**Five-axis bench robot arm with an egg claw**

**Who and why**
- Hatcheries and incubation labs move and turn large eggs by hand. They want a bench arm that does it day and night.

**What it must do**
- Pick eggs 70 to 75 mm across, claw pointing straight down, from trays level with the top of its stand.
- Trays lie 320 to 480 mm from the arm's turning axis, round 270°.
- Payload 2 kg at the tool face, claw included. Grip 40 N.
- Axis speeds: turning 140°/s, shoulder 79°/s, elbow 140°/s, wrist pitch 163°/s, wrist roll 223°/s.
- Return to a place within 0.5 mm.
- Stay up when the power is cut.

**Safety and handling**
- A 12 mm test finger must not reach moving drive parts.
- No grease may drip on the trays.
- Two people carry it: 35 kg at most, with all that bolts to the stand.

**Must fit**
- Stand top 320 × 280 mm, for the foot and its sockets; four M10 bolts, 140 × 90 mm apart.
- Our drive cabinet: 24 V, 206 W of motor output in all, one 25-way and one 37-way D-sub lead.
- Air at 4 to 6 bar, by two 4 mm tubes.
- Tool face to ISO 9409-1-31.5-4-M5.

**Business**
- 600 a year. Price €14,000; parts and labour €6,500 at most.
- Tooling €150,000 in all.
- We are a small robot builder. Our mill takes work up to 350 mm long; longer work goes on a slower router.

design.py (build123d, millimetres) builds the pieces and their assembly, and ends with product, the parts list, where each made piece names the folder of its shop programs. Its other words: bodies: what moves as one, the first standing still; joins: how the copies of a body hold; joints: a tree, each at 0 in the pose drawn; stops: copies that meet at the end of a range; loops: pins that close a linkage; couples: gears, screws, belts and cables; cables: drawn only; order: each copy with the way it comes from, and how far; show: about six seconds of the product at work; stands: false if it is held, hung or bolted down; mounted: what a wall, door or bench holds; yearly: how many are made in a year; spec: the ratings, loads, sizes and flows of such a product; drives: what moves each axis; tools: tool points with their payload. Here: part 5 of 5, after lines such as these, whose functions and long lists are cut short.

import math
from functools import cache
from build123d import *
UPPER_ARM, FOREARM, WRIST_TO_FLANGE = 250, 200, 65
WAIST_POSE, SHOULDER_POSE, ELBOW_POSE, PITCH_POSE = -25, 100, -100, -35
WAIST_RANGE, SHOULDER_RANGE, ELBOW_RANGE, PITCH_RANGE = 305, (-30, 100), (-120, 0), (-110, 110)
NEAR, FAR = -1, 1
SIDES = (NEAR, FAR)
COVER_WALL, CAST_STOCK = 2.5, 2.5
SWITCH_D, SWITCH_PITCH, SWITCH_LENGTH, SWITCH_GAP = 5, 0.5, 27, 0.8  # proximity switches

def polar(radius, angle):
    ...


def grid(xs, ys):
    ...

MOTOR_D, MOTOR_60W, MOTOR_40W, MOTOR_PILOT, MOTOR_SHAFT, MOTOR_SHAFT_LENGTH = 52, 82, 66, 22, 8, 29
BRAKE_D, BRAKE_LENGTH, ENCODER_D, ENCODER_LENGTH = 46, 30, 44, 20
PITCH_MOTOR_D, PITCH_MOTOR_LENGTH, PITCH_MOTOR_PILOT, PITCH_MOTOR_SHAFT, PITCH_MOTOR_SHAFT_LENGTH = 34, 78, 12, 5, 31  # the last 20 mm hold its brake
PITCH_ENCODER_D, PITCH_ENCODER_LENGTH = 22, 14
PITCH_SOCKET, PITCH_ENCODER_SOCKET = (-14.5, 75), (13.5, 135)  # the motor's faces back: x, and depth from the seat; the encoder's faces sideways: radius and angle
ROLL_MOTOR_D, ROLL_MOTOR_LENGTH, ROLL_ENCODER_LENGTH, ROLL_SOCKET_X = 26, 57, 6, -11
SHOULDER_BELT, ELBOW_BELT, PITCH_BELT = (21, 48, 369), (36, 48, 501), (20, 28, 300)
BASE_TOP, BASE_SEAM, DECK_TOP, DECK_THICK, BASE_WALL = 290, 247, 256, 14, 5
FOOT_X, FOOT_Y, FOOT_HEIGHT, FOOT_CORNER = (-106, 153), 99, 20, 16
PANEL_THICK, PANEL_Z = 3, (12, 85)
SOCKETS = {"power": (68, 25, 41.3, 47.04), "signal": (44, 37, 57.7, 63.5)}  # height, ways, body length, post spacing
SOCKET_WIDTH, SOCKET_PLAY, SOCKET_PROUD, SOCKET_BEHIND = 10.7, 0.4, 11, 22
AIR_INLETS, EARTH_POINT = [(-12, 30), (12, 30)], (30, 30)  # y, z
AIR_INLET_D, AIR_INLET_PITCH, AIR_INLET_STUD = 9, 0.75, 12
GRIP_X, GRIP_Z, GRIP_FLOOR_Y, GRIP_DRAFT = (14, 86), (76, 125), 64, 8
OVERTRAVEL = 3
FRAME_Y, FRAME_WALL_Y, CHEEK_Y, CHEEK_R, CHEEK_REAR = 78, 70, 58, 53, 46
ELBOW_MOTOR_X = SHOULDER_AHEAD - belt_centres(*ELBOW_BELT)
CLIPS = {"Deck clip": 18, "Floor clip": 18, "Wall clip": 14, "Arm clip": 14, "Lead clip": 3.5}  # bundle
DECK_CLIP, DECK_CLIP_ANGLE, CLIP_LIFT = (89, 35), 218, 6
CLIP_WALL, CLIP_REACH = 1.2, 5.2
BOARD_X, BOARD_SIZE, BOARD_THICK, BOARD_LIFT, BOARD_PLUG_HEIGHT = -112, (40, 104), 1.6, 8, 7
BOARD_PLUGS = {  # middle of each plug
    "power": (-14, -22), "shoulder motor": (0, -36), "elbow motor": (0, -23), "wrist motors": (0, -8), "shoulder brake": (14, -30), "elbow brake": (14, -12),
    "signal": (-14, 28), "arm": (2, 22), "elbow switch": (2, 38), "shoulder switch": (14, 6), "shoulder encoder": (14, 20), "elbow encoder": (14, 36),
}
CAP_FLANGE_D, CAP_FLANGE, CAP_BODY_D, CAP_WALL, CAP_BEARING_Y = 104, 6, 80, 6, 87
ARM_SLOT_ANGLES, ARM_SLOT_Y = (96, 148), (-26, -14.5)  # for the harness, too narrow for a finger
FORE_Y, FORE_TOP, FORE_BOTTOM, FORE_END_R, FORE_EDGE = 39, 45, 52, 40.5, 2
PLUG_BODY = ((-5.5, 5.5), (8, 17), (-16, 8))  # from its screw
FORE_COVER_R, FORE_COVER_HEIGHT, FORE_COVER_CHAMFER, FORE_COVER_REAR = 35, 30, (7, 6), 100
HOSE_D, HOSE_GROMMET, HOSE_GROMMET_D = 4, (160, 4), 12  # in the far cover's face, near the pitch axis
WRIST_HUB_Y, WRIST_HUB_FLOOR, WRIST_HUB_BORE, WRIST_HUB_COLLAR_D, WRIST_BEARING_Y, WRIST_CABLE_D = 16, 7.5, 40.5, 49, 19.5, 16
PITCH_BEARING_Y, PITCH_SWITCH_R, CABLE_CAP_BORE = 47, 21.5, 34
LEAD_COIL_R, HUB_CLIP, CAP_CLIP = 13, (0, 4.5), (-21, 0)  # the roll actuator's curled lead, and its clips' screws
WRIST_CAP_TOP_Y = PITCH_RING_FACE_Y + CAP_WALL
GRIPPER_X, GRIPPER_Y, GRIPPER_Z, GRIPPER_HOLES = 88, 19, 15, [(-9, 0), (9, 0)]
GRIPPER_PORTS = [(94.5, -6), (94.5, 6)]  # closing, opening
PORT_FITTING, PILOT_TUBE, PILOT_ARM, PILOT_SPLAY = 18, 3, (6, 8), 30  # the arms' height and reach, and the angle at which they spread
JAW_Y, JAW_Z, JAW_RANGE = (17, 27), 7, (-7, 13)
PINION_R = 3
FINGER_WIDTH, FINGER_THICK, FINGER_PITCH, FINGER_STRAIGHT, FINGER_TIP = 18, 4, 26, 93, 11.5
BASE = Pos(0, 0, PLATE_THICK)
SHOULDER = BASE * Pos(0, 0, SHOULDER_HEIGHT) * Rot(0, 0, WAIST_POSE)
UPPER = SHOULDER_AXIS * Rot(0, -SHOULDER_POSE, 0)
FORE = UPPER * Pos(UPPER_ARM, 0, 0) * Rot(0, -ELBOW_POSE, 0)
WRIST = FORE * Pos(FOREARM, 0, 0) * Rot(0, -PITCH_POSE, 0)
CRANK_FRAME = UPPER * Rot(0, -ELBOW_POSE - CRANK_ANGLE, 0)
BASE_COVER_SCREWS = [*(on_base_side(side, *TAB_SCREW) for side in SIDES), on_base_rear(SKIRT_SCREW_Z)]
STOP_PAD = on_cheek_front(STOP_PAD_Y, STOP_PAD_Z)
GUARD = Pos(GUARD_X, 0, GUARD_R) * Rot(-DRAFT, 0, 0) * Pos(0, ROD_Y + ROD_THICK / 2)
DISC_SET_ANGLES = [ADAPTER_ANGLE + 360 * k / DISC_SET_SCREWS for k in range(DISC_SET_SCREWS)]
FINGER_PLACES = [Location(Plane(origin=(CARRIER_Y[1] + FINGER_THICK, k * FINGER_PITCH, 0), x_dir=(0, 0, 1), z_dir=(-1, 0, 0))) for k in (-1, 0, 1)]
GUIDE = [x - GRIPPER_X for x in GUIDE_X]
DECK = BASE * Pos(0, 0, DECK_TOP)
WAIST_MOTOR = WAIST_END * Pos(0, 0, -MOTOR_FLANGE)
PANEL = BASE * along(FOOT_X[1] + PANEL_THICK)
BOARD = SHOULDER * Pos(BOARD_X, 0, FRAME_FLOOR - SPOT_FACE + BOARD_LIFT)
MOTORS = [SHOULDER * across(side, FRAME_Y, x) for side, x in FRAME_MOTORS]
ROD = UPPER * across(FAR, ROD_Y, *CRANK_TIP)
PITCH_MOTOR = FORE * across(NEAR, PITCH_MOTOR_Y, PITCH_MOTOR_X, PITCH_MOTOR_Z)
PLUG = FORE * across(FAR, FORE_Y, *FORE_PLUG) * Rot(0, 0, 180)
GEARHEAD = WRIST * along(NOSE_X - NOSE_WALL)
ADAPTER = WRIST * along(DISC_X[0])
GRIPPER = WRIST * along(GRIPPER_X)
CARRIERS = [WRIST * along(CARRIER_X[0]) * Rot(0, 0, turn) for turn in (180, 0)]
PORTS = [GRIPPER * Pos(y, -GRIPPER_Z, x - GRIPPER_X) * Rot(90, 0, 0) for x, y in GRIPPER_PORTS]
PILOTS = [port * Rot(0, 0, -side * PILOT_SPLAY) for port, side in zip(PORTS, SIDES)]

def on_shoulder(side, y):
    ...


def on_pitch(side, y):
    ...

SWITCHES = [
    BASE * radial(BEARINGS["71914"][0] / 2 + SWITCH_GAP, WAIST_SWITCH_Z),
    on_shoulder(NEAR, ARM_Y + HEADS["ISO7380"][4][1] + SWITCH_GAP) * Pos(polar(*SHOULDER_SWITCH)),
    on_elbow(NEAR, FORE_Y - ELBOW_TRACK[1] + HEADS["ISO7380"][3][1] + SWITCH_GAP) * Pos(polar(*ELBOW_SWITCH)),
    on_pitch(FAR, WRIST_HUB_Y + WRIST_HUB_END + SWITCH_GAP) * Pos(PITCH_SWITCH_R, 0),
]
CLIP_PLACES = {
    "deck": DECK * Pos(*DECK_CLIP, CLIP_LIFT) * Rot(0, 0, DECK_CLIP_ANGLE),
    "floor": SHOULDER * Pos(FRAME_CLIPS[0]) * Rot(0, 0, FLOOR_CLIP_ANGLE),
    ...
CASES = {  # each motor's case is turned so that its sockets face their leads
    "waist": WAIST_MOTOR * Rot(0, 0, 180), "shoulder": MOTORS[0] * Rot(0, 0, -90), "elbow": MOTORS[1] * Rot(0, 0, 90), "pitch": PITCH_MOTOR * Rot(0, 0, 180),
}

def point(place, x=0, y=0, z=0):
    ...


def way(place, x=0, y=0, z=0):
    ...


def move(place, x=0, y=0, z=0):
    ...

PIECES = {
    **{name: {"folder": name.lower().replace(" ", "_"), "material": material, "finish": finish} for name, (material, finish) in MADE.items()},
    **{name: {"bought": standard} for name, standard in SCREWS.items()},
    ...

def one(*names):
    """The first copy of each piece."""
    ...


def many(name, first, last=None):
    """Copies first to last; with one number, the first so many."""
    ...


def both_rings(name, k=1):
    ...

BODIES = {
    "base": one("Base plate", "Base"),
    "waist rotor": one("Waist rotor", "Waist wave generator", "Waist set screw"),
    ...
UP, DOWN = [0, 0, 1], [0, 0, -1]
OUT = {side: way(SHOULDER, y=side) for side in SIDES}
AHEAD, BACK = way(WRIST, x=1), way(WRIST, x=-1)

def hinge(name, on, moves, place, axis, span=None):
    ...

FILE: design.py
# It homes one axis after another: the shoulder back, the wrist up, the elbow down, then waist and roll; the claw so stays clear of the arm.
JOINTS = [
    hinge("waist", "base", "shoulder", DECK, UP, [-WAIST_RANGE, 0]),  # 300 degrees of work, and 5 more to the home switch, where it stands
    hinge("shoulder", "shoulder", "upper arm", UPPER, OUT[NEAR], [end - SHOULDER_POSE for end in SHOULDER_RANGE]),
    hinge("elbow", "upper arm", "forearm", FORE, OUT[NEAR], [end - ELBOW_POSE for end in ELBOW_RANGE]),
    hinge("pitch", "forearm", "wrist", WRIST, OUT[NEAR], [end - PITCH_POSE for end in PITCH_RANGE]),
    hinge("roll", "wrist", "hand", GEARHEAD, AHEAD, [-180, 180]),
    {"name": "grip", "type": "slide", "on": "hand", "moves": "near jaw", "at": point(GRIPPER, z=GUIDE[1]), "axis": OUT[FAR], "range": list(JAW_RANGE)},
    {"name": "far grip", "type": "slide", "on": "hand", "moves": "far jaw", "at": point(GRIPPER, z=GUIDE[1]), "axis": OUT[NEAR], "range": list(JAW_RANGE)},
    hinge("gripper pinion", "hand", "gripper pinion", GRIPPER * Pos(0, 0, GUIDE[1]), AHEAD),
    hinge("crank", "upper arm", "crank", UPPER, OUT[NEAR]),
    hinge("rod", "crank", "rod", ROD, OUT[NEAR]),
    hinge("waist rotor", "base", "waist rotor", WAIST_MOTOR, UP),
    hinge("shoulder input", "shoulder", "shoulder input", on_shoulder(NEAR, CAP_BEARING_Y), OUT[NEAR]),
    hinge("shoulder rotor", "shoulder", "shoulder rotor", MOTORS[0], OUT[NEAR]),
    hinge("elbow input", "shoulder", "elbow input", on_shoulder(FAR, CAP_BEARING_Y), OUT[NEAR]),
    hinge("elbow rotor", "shoulder", "elbow rotor", MOTORS[1], OUT[NEAR]),
    hinge("pitch input", "forearm", "pitch input", on_pitch(NEAR, PITCH_BEARING_Y), OUT[NEAR]),
    hinge("pitch rotor", "forearm", "pitch rotor", PITCH_MOTOR, OUT[NEAR]),
    hinge("roll rotor", "wrist", "roll rotor", GEARHEAD, AHEAD),
]
END_STOPS = [  # each is met a little outside its joint's range
    {"joint": joint["name"], "at": end + side * OVERTRAVEL, "between": pair}
    for joint, pairs in zip(JOINTS, (
        [one("Waist ring", "Waist buffer")] * 2, [one("Buffer", "Stop pad"), one("Buffer", "Shoulder frame")], [["Buffer-2", "Upper arm-1"]] * 2))
    for end, side, pair in zip(joint["range"], SIDES, pairs)
]
COUPLES = [
    {"follows": "waist rotor", "drive": "waist", "ratio": -120, "between": one("Waist wave generator", "Waist flexspline"), "unit": True},
    {"follows": "shoulder input", "drive": "shoulder", "ratio": -100, "between": one("Wave generator", "Flexspline"), "unit": True},
    {"follows": "shoulder rotor", "drive": "shoulder input", "between": one("Shoulder motor pulley", "Input pulley"), "belt": "Shoulder belt-1"},
    {"follows": "elbow input", "drive": "crank", "ratio": -100, "between": ["Wave generator-2", "Flexspline-2"], "unit": True},
    {"follows": "elbow rotor", "drive": "elbow input", "between": ["Elbow motor pulley-1", "Input pulley-2"], "belt": "Elbow belt-1"},
    {"follows": "pitch input", "drive": "pitch", "ratio": -80, "between": one("Pitch wave generator", "Pitch flexspline"), "unit": True},
    {"follows": "pitch rotor", "drive": "pitch input", "between": one("Pitch motor pulley", "Pitch pulley"), "belt": "Pitch belt-1"},
    {"follows": "roll rotor", "drive": "roll", "ratio": -100, "between": one("Roll rotor", "Roll output"), "unit": True},
    {"follows": "gripper pinion", "drive": "grip", "ratio": math.degrees(1 / PINION_R), "between": one("Gripper pinion", "Near jaw"), "unit": True},
    {"follows": "far grip", "drive": "gripper pinion", "ratio": math.radians(PINION_R), "between": one("Far jaw", "Gripper pinion"), "unit": True},
]


def rated(watts, ratio, belt=(1, 1), rpm=3000):
    """N m at the joint: the motor's torque at its rated speed, through belt and reducer at 70 per cent."""
    return round(watts / (rpm * math.pi / 30) * ratio * belt[1] / belt[0] * 0.7, 1)


DRIVES = [  # each peak is its driver's current limit
    {"joint": "waist", "by": one("Waist motor", "Waist rotor"), "rated": rated(60, 120), "peak": 45, "speed": 140},
    {"joint": "shoulder", "by": one("Shoulder motor", "Shoulder rotor"), "rated": rated(60, 100, SHOULDER_BELT), "peak": 80, "speed": 79, "brake": True},
    {"joint": "elbow", "by": one("Elbow motor", "Elbow rotor"), "rated": rated(40, 100, ELBOW_BELT, 3120), "peak": 30, "speed": 140, "brake": True, "with": "shoulder"},
    {"joint": "pitch", "by": one("Pitch motor", "Pitch rotor"), "rated": rated(23, 80, PITCH_BELT, 3050), "peak": 15, "speed": 163, "brake": True},
    {"joint": "roll", "by": one("Roll motor", "Roll rotor"), "rated": 3.8, "peak": 4.8, "speed": 223},  # 51 mN m through 100:1 at 75 per cent; the peak is what the gearbox bears
    {"joint": "grip", "by": one("Gripper", "Near jaw"), "rated": 40, "peak": 50, "speed": 100},  # on each jaw at 3.2 bar, after friction and before it
]

PRESSED = [
    *[(f"Outer ring {name}-{k}", seat) for name, seat in (("71914", "Waist housing-1"), ("3001", "Rod-1"), ("6806", "Forearm-1")) for k in (1, 2)],
    ("Inner ring 6812-1", "Drive hub-1"), ("Inner ring 6812-2", "Idle hub-1"), ("Inner ring 6809-1", "Pitch hub-1"), ("Inner ring 6809-2", "Cable hub-1"),
    ("Outer ring 686-1", "Drive hub-1"), ("Outer ring 686-2", "Crank shaft-1"), ("Inner ring 6805-1", "Crank shaft-1"), ("Outer ring 6901-1", "Upper arm-1"),
    ("Outer ring 684-1", "Pitch hub-1"), ("Inner ring 696-1", "Pitch shaft-1"), ("Lip seal-1", "Waist housing-1"), ("Pitch seal-1", "Pitch input cover-1"),
    *[(f"{inner}-{k}", f"{outer}-{k}") for inner, outer in (("Inner ring 6900", "Input shaft"), ("Input seal", "Input cover"), ("Buffer", "Stop pin")) for k in (1, 2)],
    *[(f"{pin}-{k}", hub) for pin, hub in (("Hub dowel", "Drive hub-1"), ("Wrist dowel", "Pitch hub-1")) for k in (1, 2)],
    ("Waist dowel-1", "Waist ring-1"), ("Waist dowel-2", "Waist shaft-1"), ("Claw dowel-1", "Claw hub-1"), ("Adapter dowel-1", "Claw hub-1"), ("Link bush-1", "Forearm-1"),
    ("Waist stop pin-1", "Base-1"), ("Waist buffer-1", "Waist stop pin-1"), ("Stop pin-1", "Upper arm-1"), ("Stop pin-2", "Forearm-1"),
]
JOINS = [
    *[[*pair, "press"] for pair in PRESSED],
    *[[*one(bush, seat), "snap"] for bush, seat in (("Deck bush", "Base"), ("Elbow bush", "Trunnion"), ("Hose grommet", "Far forearm cover"))],
    [*one("Crank", "Crank shaft"), "clamp"],
]


def put(names, direction=None, travel=40):
    return {"put": [names] if isinstance(names, str) else names} | ({"from": direction, "travel": travel} if direction else {})


def group(name, direction, travel, *steps):
    """Steps that build a unit on the bench, and the step that puts it in: straight, or without a travel along a path."""
    return [{"group": name, "steps": list(steps)}, put(f"@{name}", direction, travel) if travel else {"put": [f"@{name}"], "path": direction}]


def stretched(name):
    """An O-ring is stretched over its spigot, and a belt is slipped on with its motor slid in"""
    return {"put": [name], "in_place": "wound"}


def shoulder_drive(side, joint, hub, *in_hub):
    """The splines are meshed first; then the wave generator goes in through the cap, and the cover closes it."""
    k, out, inward = (1 if side == NEAR else 2), OUT[side], OUT[-side]
    (four, six, eight, twelve), forward = [(n * (k - 1) + 1, n * k) for n in (4, 6, 8, 12)], way(SHOULDER, x=1)
    motor = one(*(f"{joint} {part}" for part in ("motor", "rotor", "brake", "encoder")))
    return [
        *group(f"{joint} hub", out, 50, put(f"{hub}-1"), put(both_rings("6812", k), out), *in_hub), put(many("Hub screw", *eight), out), put(f"Shoulder shim-{k}", out),
        put(f"Flexspline-{k}", out, 50), put(many("Flexspline screw", *eight), out, 50),
        *group(f"{joint} cap", out, 60, put(f"Reducer cap-{k}"), stretched(f"Cap O-ring-{k}"), put(f"Circular spline-{k}", inward), put(many("Spline screw", *twelve), out)),
        put(many("Cap screw", *six), out),
        *group(
            f"{joint} input", out, 60, put(f"Input shaft-{k}"), put(both_rings("6900", k), out), put(f"Wave generator-{k}", inward, 50),
            put(f"Wave set screw-{k}", forward, 30), put(f"Input shim-{k}", inward, 15)),
        *group(f"{joint} cover", out, 40, put(f"Input cover-{k}"), stretched(f"Cover O-ring-{k}"), put(f"Input seal-{k}", out)),
        put(many("Input cover screw", *four), out), put(f"Input pulley-{k}", out), put(f"Pulley set screw-{k}", forward, 30),
        *group(
            f"{joint} motor", out, 150, put(f"Motor plate-{k}"), put(motor, inward), put(many("Motor screw", 4 * k + 1, 4 * k + 4), out),
            put(f"{joint} motor pulley-1", out), put(f"Motor set screw-{k}", forward, 20)),
        put(many("Motor plate screw", *four), out), stretched(f"{joint} belt-1"),
    ]

def trunnion_steps(side):
    k = 1 if side == NEAR else 2
    return [*group(f"trunnion {k}", OUT[side], 50, put(f"Trunnion-{k}"), put(f"Elbow shim-{k}", OUT[-side], 15)), put(many("Trunnion screw", 4 * k - 3, 4 * k), OUT[side])]


def switch_steps(k, direction, travel=40):
    return [put(f"{name}-{k}", direction, travel) for name in ("Limit switch", "Switch nut")]


def jaw_steps(side):
    k = 1 if side == NEAR else 2
    return [
        put(many("Guide screw", 2 * k - 1, 2 * k), OUT[side], 15), put(f"Carrier-{k}", AHEAD), put(many("Carrier screw", 2 * k - 1, 2 * k), AHEAD),
        put(many("Finger", 3 * k - 2, 3 * k), OUT[side]), put(many("Finger screw", 6 * k - 5, 6 * k), OUT[side]),
    ]


FORWARD = way(FORE, x=1)
WAIST_STEPS = group(
    "waist cartridge", UP, 240, put("Waist housing-1"), put(both_rings("71914", 1), UP), put(both_rings("71914", 2), DOWN, 80), put("Lip seal-1", UP),
    *group("waist shaft", UP, 110, put("Waist shaft-1"), put("Waist dowel-2", UP)),
    put("Waist shim-1", DOWN, 70), put("Clamp ring-1", DOWN, 70), put(many("Clamp ring screw", 6), DOWN, 70),
    put("Waist flexspline-1", DOWN, 60), put(many("Waist flexspline screw", 8), DOWN, 60),
    *group("waist flange", DOWN, 50, put("Motor flange-1"), stretched("Waist O-ring-1"), put("Waist circular spline-1", UP), put(many("Waist spline screw", 12), DOWN, 20)),
    put(many("Motor flange screw", 6), DOWN, 25),
    *group(
        "waist drive", DOWN, 50, put("Motor adapter-1"), stretched("Adapter O-ring-1"), put(one("Waist motor", "Waist rotor", "Waist encoder"), DOWN), put(many("Motor screw", 4), UP),
        put("Waist wave generator-1", UP), put("Waist set screw-1", [1, 0, 0], 60)),
    put(many("Motor adapter screw", 4), DOWN, 25))
WRIST_STEPS = group(
    "wrist", FORWARD, 110, put("Wrist housing-1"), put(one("Roll gearhead", "Roll motor", "Roll rotor", "Roll encoder", "Roll output"), BACK, 120),
    put("Nose ring-1", AHEAD), put(many("Nose screw", 4), AHEAD), put("Tool flange-1", AHEAD), put("Flange screw-1", AHEAD), put("Flange set screw-1", way(WRIST, z=-1), 20),
    put("Rear plate-1", BACK), put(many("Rear plate screw", 4), BACK), put("Top plate-1", way(WRIST, z=1)), put(many("Top plate screw", 4), way(WRIST, z=1)))
FOREARM_STEPS = group(
    "forearm", [move(UPPER, x=120), move(UPPER, z=5.8), move(UPPER, x=240)], None,
    put("Forearm-1"), *[put(both_rings("6806", k), OUT[side]) for k, side in enumerate(SIDES, 1)], put("Link bush-1", OUT[NEAR], 50), put("Elbow dog-1", OUT[NEAR]), *WRIST_STEPS,
    *group("cable hub", OUT[FAR], 40, put("Cable hub-1"), put(both_rings("6809", 2), OUT[FAR])), put(many("Wrist hub screw", 5, 8), OUT[FAR]),
    put("Lead clip-2", OUT[FAR]), put("Clip screw-4", OUT[FAR]), put("Wrist shim-2", OUT[FAR]), put("Cable cap-1", OUT[FAR]), put(many("Wrist cap screw", 7, 12), OUT[FAR]),
    *switch_steps(4, OUT[FAR]), put("Lead clip-1", OUT[FAR]), put("Clip screw-3", OUT[FAR]),
    *group("pitch hub", OUT[NEAR], 40, put("Pitch hub-1"), put(both_rings("6809", 1), OUT[NEAR]), put(both_rings("684"), OUT[NEAR]), put(many("Wrist dowel", 2), OUT[FAR])),
    put(many("Wrist hub screw", 4), OUT[NEAR]), put("Wrist shim-1", OUT[NEAR]), put("Pitch flexspline-1", OUT[NEAR]), put(many("Pitch flexspline screw", 6), OUT[NEAR]),
    *group("pitch cap", OUT[NEAR], 50, put("Pitch cap-1"), stretched("Pitch O-ring-1"), put("Pitch circular spline-1", OUT[FAR]), put(many("Pitch spline screw", 6), OUT[NEAR])),
    put(many("Wrist cap screw", 6), OUT[NEAR]),
    *group(
        "pitch input", OUT[NEAR], 50, put("Pitch shaft-1"), put(both_rings("696"), OUT[NEAR]), put("Pitch wave generator-1", OUT[FAR]), put("Pitch set screw-1", FORWARD, 25),
        put("Pitch input shim-1", OUT[FAR], 15)),
    *group("pitch cover", OUT[NEAR], 30, put("Pitch input cover-1"), stretched("Pitch cover O-ring-1"), put("Pitch seal-1", OUT[NEAR])),
    put(many("Pitch cover screw", 4), OUT[NEAR]), put("Pitch pulley-1", OUT[NEAR]), put("Pitch pulley set screw-1", FORWARD, 20),
    put(one("Pitch motor", "Pitch rotor", "Pitch encoder"), OUT[FAR], 120), put(many("Pitch motor screw", 4), OUT[NEAR]),
    put("Pitch motor pulley-1", OUT[NEAR]), put("Pitch set screw-2", FORWARD, 15), stretched("Pitch belt-1"), put("Forearm plug-1", OUT[FAR]), put("Plug screw-1", OUT[FAR]),
    *group(
        "linkage", way(UPPER, x=-1), 100, put("Rod-1"), *[put(both_rings("3001", k), OUT[FAR], 15) for k in (1, 2)], put("Crank-1", OUT[FAR]),
        put("Crank pin-1", OUT[NEAR]), put("Crank pin screw-1", OUT[NEAR])),
    put("Link pin-1", OUT[FAR], 60), put("Link screw-1", OUT[FAR], 60))
ARM_STEPS = group(
    "arm", UP, 170, put("Upper arm-1"), put("Shoulder dog-1", OUT[NEAR]), put(both_rings("6901"), OUT[NEAR]), *FOREARM_STEPS,
    put(many("Stop pin", 2), OUT[FAR], 50), *trunnion_steps(NEAR), *trunnion_steps(FAR), *switch_steps(3, OUT[NEAR]), put("Elbow bush-1", OUT[NEAR]),
    put(many("Buffer", 2), OUT[FAR]), put("Elbow guard-1", way(UPPER, z=1)), put(many("Guard screw", 2), way(UPPER * GUARD, z=1)),
    *group(
        "crank shaft", OUT[FAR], 110, put("Crank shaft-1"), put(both_rings("6805"), OUT[NEAR], 100), put(both_rings("686", 2), OUT[FAR]),
        put("Crank key-1", way(CRANK_FRAME, z=1), 20), put("Crank shim-1", OUT[NEAR], 15)),
    put("Crank washer-1", OUT[NEAR]), put("Crank shaft screw-1", OUT[NEAR]), put("Crank clamp screw-1", way(CRANK_FRAME, z=1), 100))
ORDER = [
    put("Base plate-1"), put("Base-1", UP), put(many("Foot washer", 4), UP, 10), put(many("Foot bolt", 4), UP), *WAIST_STEPS, put("Waist stop pin-1", UP, 50),
    put(many("Waist screw", 6), UP), put("Waist buffer-1", UP), *switch_steps(1, [1, 0, 0], 100),
    put("Deck bush-1", UP), put("Clip spacer-1", UP), put("Deck clip-1", UP), put("Deck clip screw-1", UP),
    *group(
        "panel", [1, 0, 0], 40, put("Socket panel-1"), put(one("Power socket", "Signal socket"), [1, 0, 0]), put(many("Jack post", 4), [1, 0, 0]),
        put(many("Air inlet", 2), [1, 0, 0]), put("Earth screw-1", [1, 0, 0]), put("Earth nut-1", [-1, 0, 0])),
    put(many("Panel screw", 4), [1, 0, 0]),
    put("Near handle plate-1", [0, -1, 0], 50), put(many("Handle screw", 4), [0, -1, 0]), put("Far handle plate-1", [0, 1, 0], 50), put(many("Handle screw", 5, 8), [0, 1, 0]),
    put("Waist ring-1", UP, 70), put(many("Ring screw", 6), UP), put("Waist dowel-1", UP),
    put("Front base cover-1", [-1, 0, 0], 110), put("Rear base cover-1", [1, 0, 0], 160),
    *[put(f"Base cover screw-{k}", way(place, z=1)) for k, place in enumerate(BASE_COVER_SCREWS, 1)],
    put("Shoulder frame-1", UP), put(many("Frame screw", 6), UP), put(many("Board spacer", 5), UP), put("Junction board-1", UP, 100), put(many("Board screw", 5), UP),
    put(one("Floor clip", "Wall clip"), UP), put(many("Clip screw", 2), UP), *[put(name, way(SHOULDER * STOP_PAD, z=1)) for name in one("Stop pad", "Stop pad screw")],
    *ARM_STEPS, *shoulder_drive(NEAR, "Shoulder", "Drive hub", put(both_rings("686"), OUT[NEAR]), put(many("Hub dowel", 2), OUT[FAR])),
    *shoulder_drive(FAR, "Elbow", "Idle hub"), *switch_steps(2, OUT[NEAR], 30),
    *group("upper cover", [move(SHOULDER, z=62), move(SHOULDER, x=-260)], None, put("Upper shoulder cover-1"), put(many("Cover strap", 2), DOWN), put(many("Post screw", 2), DOWN)),
    put(many("Upper cover screw", 2), DOWN, 110), put("Strap screw-1", OUT[NEAR]), put("Strap screw-2", OUT[FAR]),
    put("Near shoulder cover-1", OUT[NEAR], 130), put("Far shoulder cover-1", OUT[FAR], 130), put(many("Lower cover screw", 4), DOWN, 30),
    put("Clip spacer-2", OUT[NEAR]), put("Arm clip-1", OUT[NEAR]), put("Arm clip screw-1", OUT[NEAR]),
    put("Elbow cover-1", OUT[NEAR]), put(many("Elbow cover screw", 2), OUT[NEAR]), put("Elbow cover-2", OUT[FAR]), put(many("Elbow cover screw", 3, 4), OUT[FAR]),
    put("Near forearm cover-1", OUT[NEAR]), put(["Short cover screw-1", "Short cover screw-3", "Long cover screw-1"], OUT[NEAR]),
    put("Far forearm cover-1", OUT[FAR]), put("Hose grommet-1", OUT[FAR]), put(["Short cover screw-2", "Short cover screw-4", "Long cover screw-2"], OUT[FAR]),
    *group("claw hub", AHEAD, 40, put("Claw hub-1"), put("Claw dowel-1", BACK), put("Adapter dowel-1", AHEAD)), put(many("Claw hub screw", 4), AHEAD),
    *group(
        "claw", AHEAD, 40, put("Adapter-1"), put(one("Gripper", "Near jaw", "Far jaw", "Gripper pinion"), AHEAD), put(many("Gripper screw", 2), BACK), put(one("Check valve", "Pilot tee"), way(WRIST, z=-1)),
        *jaw_steps(NEAR), *jaw_steps(FAR)),
    *[put(f"Adapter set screw-{k}", way(ADAPTER, *polar(1, angle)), 15) for k, angle in enumerate(DISC_SET_ANGLES, 1)],
]


def leg(body, place, *points):
    """Points of a cable that a body carries, given in one of its frames."""
    return [(body, (place * Pos(p)).position) for p in points]


def headings(stops):
    chords = [(b[1] - a[1]).normalized() for a, b in zip(stops, stops[1:])]
    return [(a + b).normalized() for a, b in zip([chords[0], *chords], [*chords, chords[-1]])]


def cable(diameter, *legs, finish="grey rubber"):
    stops = [stop for entry in legs for stop in entry]
    return {"d": diameter, "finish": finish, "through": [[body, [round(v, 1) for v in at], [round(v, 3) for v in to]] for (body, at), to in zip(stops, headings(stops))]}


def strand(middle, toward, aside, above):
    """One line of a bundle: above its middle line toward a direction, and to the right of it."""
    ups = [(Vector(toward) - to * to.dot(Vector(toward))).normalized() for to in headings(middle)]
    return [(body, at + to.cross(up) * aside + up * above) for (body, at), to, up in zip(middle, headings(middle), ups)]


def through_clip(body, place, name, way_in):
    """The two ends of a clip's loop; way_in is the end, on its y, at which the line enters."""
    return leg(body, CLIP_PLACES[place], *[(CLIPS[name] / 2 + CLIP_REACH, y, CLIPS[name] / 2 + CLIP_WALL) for y in (5 * way_in, -5 * way_in)])


COIL_R, COIL_PITCH, COIL_ANGLES = 36, 16, range(135, 1170, 30)
CROSSING_Z = DECK_TOP + CLIP_LIFT + CLIPS["Deck clip"] / 2 + CLIP_WALL  # the bundle lies on the housing's flange, under the ring's lug
COIL_Z = CROSSING_Z + 2
WAIST_LINES = {"power": (2, -4), "signal": (2.5, 3.7), "hose 0": (-4.6, -2.1), "hose 1": (-4.6, 2.1)}  # outward and upward in the bundle


def waist_coil(line):
    """Up through the deck's bush and clip, round the waist shaft inside the ring, and up through its slot to the frame's clip.

    Trunks and hoses are heat-set to one coil, like a curled cord, and clamped at both ends. It stands here wound up, with 3 turns;
    at the other stop it has opened to 2.2 turns of 50 mm radius. Nothing slides through a hole.
    """
    turns = [(*polar(COIL_R, angle), COIL_Z + COIL_PITCH * (angle - 120) / 360) for angle in COIL_ANGLES]
    middle = [
        *leg("base", BASE, (98, -2, 214), (97, -1, 243), (95, 3, 256), (90, 10, 266)), *through_clip("base", "deck", "Deck clip", 1),
        *leg("base", BASE, *[(*polar(radius, angle), z) for radius, angle, z in ((68, 37, CROSSING_Z), (55, 56, CROSSING_Z), (44, 80, COIL_Z), (38, 107, COIL_Z))], *turns[: len(turns) // 2]),
        *leg("shoulder", BASE, *turns[len(turns) // 2 :]),
        *leg("shoulder", SHOULDER, (-21, 30, -79), (-37, 16, -77), (-42, 5, -71), (-44, -3, -60), (-45, -9, -48), (-47, -20, -39)),
        *through_clip("shoulder", "floor", "Floor clip", 1),
    ]
    return strand(middle, UP, *WAIST_LINES[line])


def to_board(plug, *points):
    """Down to a plug of the junction board."""
    x, y = BOARD_X + BOARD_PLUGS[plug][0], BOARD_PLUGS[plug][1]
    return [*leg("shoulder", SHOULDER, *points, (x, y, 2), (x, y, -18)), *leg("shoulder", BOARD, (*BOARD_PLUGS[plug], BOARD_THICK + BOARD_PLUG_HEIGHT))]


ARM_LINES = {"harness": (0, -2), "switch": (4.8, -0.4), "hose 0": (-2.1, 3.2), "hose 1": (2.1, 3.2)}  # aside, and toward the far side


def up_the_arm(line):
    """Through the wall's clip, over the shoulder motor, in a slack loop behind the upper arm's root, in at its slot, and up to the clip in the elbow's pocket."""
    y = sum(ARM_SLOT_Y) / 2
    middle = [
        *through_clip("shoulder", "wall", "Wall clip", -1),
        *leg("shoulder", SHOULDER, (-18, -58, 36), (4, -42, 40), (20, -20, 38), (28, 1, 26), (29, 9, 6), (26, 5, -14), (29, -7, -30), (41, -17, -37)),
        *leg("upper arm", UPPER, (-25, y, 69), (-15, y, 50), (24, y, 27), (76, y, 5), (125, y, 10), (160, -25, 19), (178, -39, 22), (192, -60, 20)),
        *through_clip("upper arm", "arm", "Arm clip", -1),
    ]
    return strand(middle, OUT[FAR], *ARM_LINES[line])


def through_the_elbow(x, z):
    """Through the near trunnion, and into the forearm."""
    return [
        *leg("upper arm", UPPER, (238 + x / 4, -66 - x, 5 + z), (UPPER_ARM + x - 2, -55 - x / 2, z), (UPPER_ARM + x, -31, z)),
        *leg("forearm", FORE, (12, -11, z + x), (51, -3, z + x - 6)),
    ]


def roll_coil():
    """The roll actuator's curled lead, clamped on cap and hub: its five turns open and close by 6 per cent as the wrist pitches."""
    first, last = 180 + 5 * 360, 270 + PITCH_POSE
    top, foot = (y + CLIPS["Lead clip"] / 2 + CLIP_WALL for y in (WRIST_CAP_TOP_Y, WRIST_HUB_Y + WRIST_HUB_FLOOR))
    turns = []
    for angle in range(first - 75, last + 50, -45):
        x, z = polar(LEAD_COIL_R, angle)
        turns.append((FOREARM + x, foot + (top - foot) * (angle - last) / (first - last), z))
    return [
        *through_clip("forearm", "cap", "Lead clip", 1), *leg("forearm", FORE, *turns[: len(turns) // 2]), *leg("wrist", FORE, *turns[len(turns) // 2 :]),
        *through_clip("wrist", "hub", "Lead clip", -1),
    ]


def socket_lead(motor, diameter, z, *points):
    """The last stretch of a lead, into a socket on the side of a motor, a brake or an encoder."""
    return leg("base" if motor == "waist" else "shoulder", CASES[motor], *points, (-diameter / 2 - 6, 0, -z), (-diameter / 2, 0, -z))


def pitch_lead():
    """The last stretch of the lead into the pitch motor's socket, for motor and brake."""
    return leg("forearm", CASES["pitch"], *[(PITCH_SOCKET[0], 0, -PITCH_SOCKET[1] - rise) for rise in (6, 0)])


def pitch_encoder_lead():
    """The last stretch of the lead into the socket on the pitch encoder's side."""
    radius, angle = PITCH_ENCODER_SOCKET
    return leg("forearm", CASES["pitch"], *[(*polar(radius + rise, angle), -PITCH_MOTOR_LENGTH - PITCH_ENCODER_LENGTH / 2) for rise in (6, 0)])


def motor_leads(motor, length, side):
    parts = {"motor": (5, MOTOR_D, length - 7), "brake": (3, BRAKE_D + 5, length + BRAKE_LENGTH - 6), "encoder": (4, ENCODER_D + 5, length + BRAKE_LENGTH + ENCODER_LENGTH - 6)}
    leads = []
    for part, (size, diameter, z) in parts.items():
        (x, y), start = BOARD_PLUGS[f"{motor} {part}"], side * (FRAME_Y - z)
        over = [(-25, (5 * start + y) / 6, 51), (-66, (start + 2 * y) / 3, 52)] if motor == "shoulder" else [((2 * ELBOW_MOTOR_X + BOARD_X + x) / 3, (3 * start + y) / 4, 51)]
        leads.append(cable(size, socket_lead(motor, diameter, z)[::-1], to_board(f"{motor} {part}", *over, (BOARD_X + x + 2, (start + 7 * y) / 8, 35))))
    return leads


def air_hose(k, side):
    """From the grommet to the gripper it hangs 350 mm free, enough for any pitch and roll."""
    inlet, port, out = AIR_INLETS[k], GRIPPER_PORTS[k], HOSE_GROMMET[0] + side * (HOSE_D + 1) / 2
    hang = (
        [(153, 86, -22), (143, 79, -58), (136, 79, -90), (133, 73, -134), (141, 60, -159), (161, 43, -162), (205, 16, -133)],
        [(159, 86, -22), (152, 81, -59), (145, 79, -93), (140, 73, -133), (148, 60, -155), (168, 44, -156), (208, 23, -128)])[k]
    to_grommet = ([(102, -2, -9), (118, 14, 8), (123, 47, 13), (133, 54, 10), (152, 58, 5)], [(104, -4, -5), (125, 14, 10), (129, 41, 13), (139, 51, 13), (158, 58, 6)])[k]
    return cable(
        HOSE_D,
        leg("base", PANEL, (*inlet, -AIR_INLET_STUD)), leg("base", BASE, (125, *inlet), (100, 2 * inlet[0], 45), (93, 2 * inlet[0], 110), (96, inlet[0], 173)),
        waist_coil(f"hose {k}"), leg("shoulder", SHOULDER, (-55, -55 + side, -29 + 2 * side), (-62, -61 + 2 * side, -4), (-60, -59 + side, 22 + 2 * side)),
        up_the_arm(f"hose {k}"), through_the_elbow(-3, 2 * side), leg("forearm", FORE, *to_grommet),
        leg("forearm", FORE, *[(out, FORE_Y + FORE_COVER_HEIGHT + y, HOSE_GROMMET[1]) for y in (-COVER_WALL, 0)], (out, 82, -2), *hang),
        leg("hand", WRIST, (port[0] - 2, port[1] + 2, -61), (*port, -42), (*port, -GRIPPER_Z - PORT_FITTING)),
        finish="black rubber")


def from_plug(k):
    """The first stretch of one of the four leads that leave the forearm's plug."""
    return leg("forearm", PLUG, *[(*grid((-2.5, 2.5), (10.5, 14.5))[k], PLUG_BODY[2][1] + rise) for rise in (0, 3)])


BEHIND_PANEL = FOOT_X[1] + PANEL_THICK - SOCKET_BEHIND
POWER_Z, SIGNAL_Z = SOCKETS["power"][0], SOCKETS["signal"][0]

# The drive unit stands in a cabinet of its own, with the fuses, the five servo drivers, the brake output, the stop button that cuts the motors' 24 V and opens that output, and the air valve.
# 24 V motor rails, one driver each, by the power socket and 0.5 mm2 cores: waist and shoulder 3.5 A (10 A peak, two pins and two cores a lead), elbow 2.3 A (6 A), pitch 1.4 A (4 A), roll 1.4 A (1.8 A).
# 24 V control rail, 0.8 A, by the signal socket: the four proximity switches, and through the brake output the shoulder's, the elbow's and the pitch motor's brakes, which hold without current.
# The forearm plug's 16 ways: two motors 4, pitch brake 2, 5 V pair 2, two encoders 4, Hall switch 1, proximity switch 3.
# 5 V rail, 0.3 A, by the signal socket: the five encoders and the roll's Hall switch. Each encoder and switch has inputs of its own in the drive unit.
# Air by the two inlets, from a regulator ahead of the air valve, set for 3.2 bar at the piston, past the check valve; the lines also bear the supply's 6 bar
CABLES = [
    # the frame's earth, from the power socket to the stud that the panel's screws bond to the base
    cable(
        2.5, leg("base", BASE, (BEHIND_PANEL, 16, POWER_Z), (124, 22, POWER_Z - 6), (124, 34, 44), (134, 33, EARTH_POINT[1])),
        leg("base", PANEL, (EARTH_POINT[0] + 3.5, EARTH_POINT[1], -PANEL_THICK - 1.5))),
    # waist motor, encoder and switch, straight from the sockets
    cable(5, leg("base", BASE, (BEHIND_PANEL, -14, POWER_Z), (115, -14, POWER_Z)), socket_lead("waist", MOTOR_D, MOTOR_60W - 7, (-60, 3, 7 - MOTOR_60W))),
    cable(4, leg("base", BASE, (BEHIND_PANEL, -10, SIGNAL_Z), (115, -10, SIGNAL_Z)), socket_lead("waist", ENCODER_D + 5, MOTOR_60W + ENCODER_LENGTH - 6)),
    cable(3, leg("base", BASE, (BEHIND_PANEL, 22, SIGNAL_Z), (115, 26, SIGNAL_Z + 4), (84, 32, 90), (80, 23, 191)), leg("base", SWITCHES[0], (2, 6, SWITCH_LENGTH + 10), (0, 0, SWITCH_LENGTH))),
    # power and signal trunks to the junction board; they are fed in from the panel, plugs first, and wound on before the waist ring is fitted
    cable(
        8, leg("base", BASE, (BEHIND_PANEL, 0, POWER_Z), (125, 0, POWER_Z + 2), (102, -1, 93), (105, 7, 172)), waist_coil("power"),
        to_board("power", (-66, -58, -30), (-73, -65, -12), (-80, -60, 14), (-105, -48, 29), (-120, -35, 23))),
    cable(
        7, leg("base", BASE, (BEHIND_PANEL, 8, SIGNAL_Z), (113, 10, SIGNAL_Z + 3), (86, 12, 82), (97, 0, 168)), waist_coil("signal"),
        to_board("signal", (-66, -55, -22), (-71, -57, 2), (-74, -42, 21), (-104, -18, 46), (-121, 18, 36))),
    # shoulder and elbow: motors, brakes, encoders and switches, from the junction board
    *motor_leads("shoulder", MOTOR_60W, NEAR), *motor_leads("elbow", MOTOR_40W, FAR),
    cable(
        3, leg("shoulder", SWITCHES[1], (0, 0, SWITCH_LENGTH), (-6, -4, SWITCH_LENGTH + 7), (-19, -10, SWITCH_LENGTH + 7)),
        to_board("shoulder switch", (11, -83, -46), (-50, -83, -44), (-74, -83, -15), (-76, -83, 30), (-78, -72, 48), (-86, -28, 55), (-95, 2, 33))),
    cable(
        3, to_board("elbow switch", (-62, -59, 41), (-80, -47, 46), (-98, 0, 54), (-107, 32, 30))[::-1], up_the_arm("switch"),
        leg("upper arm", UPPER, (233, -68, 20), (247, -72, 34)), leg("upper arm", SWITCHES[2], (-10, 3, SWITCH_LENGTH + 4), (0, 0, SWITCH_LENGTH))),
    # arm harness, with a plug each for its motor cores and its signals, to the forearm's plug; from there pitch motor, encoder and switch, and the roll actuator
    cable(4, to_board("wrist motors", (-67, -64, 31), (-88, -40, 38), (-108, -13, 24))[::-1], up_the_arm("harness")[:1]),
    cable(
        7, to_board("arm", (-66, -58, 37), (-87, -28, 44), (-107, 12, 31))[::-1], up_the_arm("harness"), through_the_elbow(2, 0),
        leg("forearm", FORE, (95, -18, -4), (122, 2, 1)), leg("forearm", PLUG, *[(0, sum(PLUG_BODY[1]) / 2, PLUG_BODY[2][0] - run) for run in (5, 0)])),
    cable(3, from_plug(3), leg("forearm", FORE, (118, 58, 10), (108, 57, 17)), pitch_lead()),
    cable(3, from_plug(2), leg("forearm", FORE, (115, 60, 5)), pitch_encoder_lead()),
    cable(2.5, from_plug(1), leg("forearm", FORE, (136, 61, 4), (165, 61, -7), (195, 63, -6), (214, 64, -2)), leg("forearm", SWITCHES[3], (-2, 0, SWITCH_LENGTH + 3), (0, 0, SWITCH_LENGTH))),
    cable(
        3.5, from_plug(0), leg("forearm", FORE, (133, 60, -3), (153, 60, -18), (174, 57, -19), (183, 55, -12)), roll_coil(),
        leg("wrist", WRIST, (-10, 24, -7), (ROLL_SOCKET_X, 19, -2), (ROLL_SOCKET_X, ROLL_MOTOR_D / 2 + 1.5, 0))),
    *[air_hose(k, side) for k, side in enumerate(SIDES)],
    # the pilot tube, by which the opening hose unlocks the check valve
    cable(
        PILOT_TUBE, leg("hand", PILOTS[0], *[(0, PILOT_ARM[1] + rise, PILOT_ARM[0]) for rise in (0, 3)]),
        leg("hand", PORTS[0], *[(x, y, PILOT_ARM[0]) for x, y in ((-7.1, 18.5), (-2.5, 26.3), (6, 29.4), (14.5, 26.3), (19.1, 18.5))]),
        leg("hand", PILOTS[1], *[(0, PILOT_ARM[1] + rise, PILOT_ARM[0]) for rise in (3, 0)]), finish="black rubber"),
]

product = {
    "name": "Five-axis bench robot arm with egg claw",
    "yearly": 600,
    "pieces": PIECES,
    "bodies": BODIES,
    "joins": JOINS,
    "joints": JOINTS,
    "stops": END_STOPS,
    "loops": [{"between": ["rod", "forearm"], "at": point(ROD, UPPER_ARM), "axis": OUT[NEAR]}],
    "couples": COUPLES,
    "drives": DRIVES,
    "tools": [{"on": "Tool flange-1", "at": point(WRIST, WRIST_TO_FLANGE), "payload_kg": 2}],
    "cables": CABLES,
    "order": ORDER,
    "stands": False,
    "mounted": ["Base plate-1"],
    "show": [
        {"move": {"shoulder": -65, "elbow": 25, "pitch": -15, "grip": JAW_RANGE[0]}, "seconds": 1.2},
        {"move": {"grip": JAW_RANGE[1]}, "seconds": 0.4},
        {"move": {"shoulder": -20, "elbow": 45, "pitch": 35}, "seconds": 1},
        {"move": {"waist": -155, "roll": 170}, "seconds": 1.5},
        {"move": {"shoulder": -70, "elbow": 35, "pitch": -20, "roll": 90}, "seconds": 1.1},
        {"move": {"grip": JAW_RANGE[0]}, "seconds": 0.4},
        {"move": {"waist": 0, "shoulder": 0, "elbow": 0, "pitch": 0, "roll": 0, "grip": 0}, "seconds": 1.6},
    ],
    "spec": {
        "grams": 31300,
        "volts": 24,
        "watts": 206,  # the five motors' rated output
        "mates": [["Tool flange-1", "PCD 31.5"]],
        "flows": [
            {"of": "air", "bar": 6, "in": point(PANEL, *inlet, 5), "out": point(port, z=-3), "bore": 2.5} for inlet, port in zip(AIR_INLETS, PORTS)
        ],
        "loads": [  # the whole grip on one finger's tip, and the robot lifted by its handles
            {"on": "Finger-5", "newtons": 50, "way": OUT[FAR], "at": point(CARRIERS[1] * FINGER_PLACES[1], FINGER_STRAIGHT)},
            *[{"on": plate, "newtons": 160, "way": UP, "at": point(BASE, sum(GRIP_X) / 2, side * (GRIP_FLOOR_Y + 8), GRIP_Z[1])}
              for side, plate in zip(SIDES, one("Near handle plate", "Far handle plate"))],
        ],
    },
}
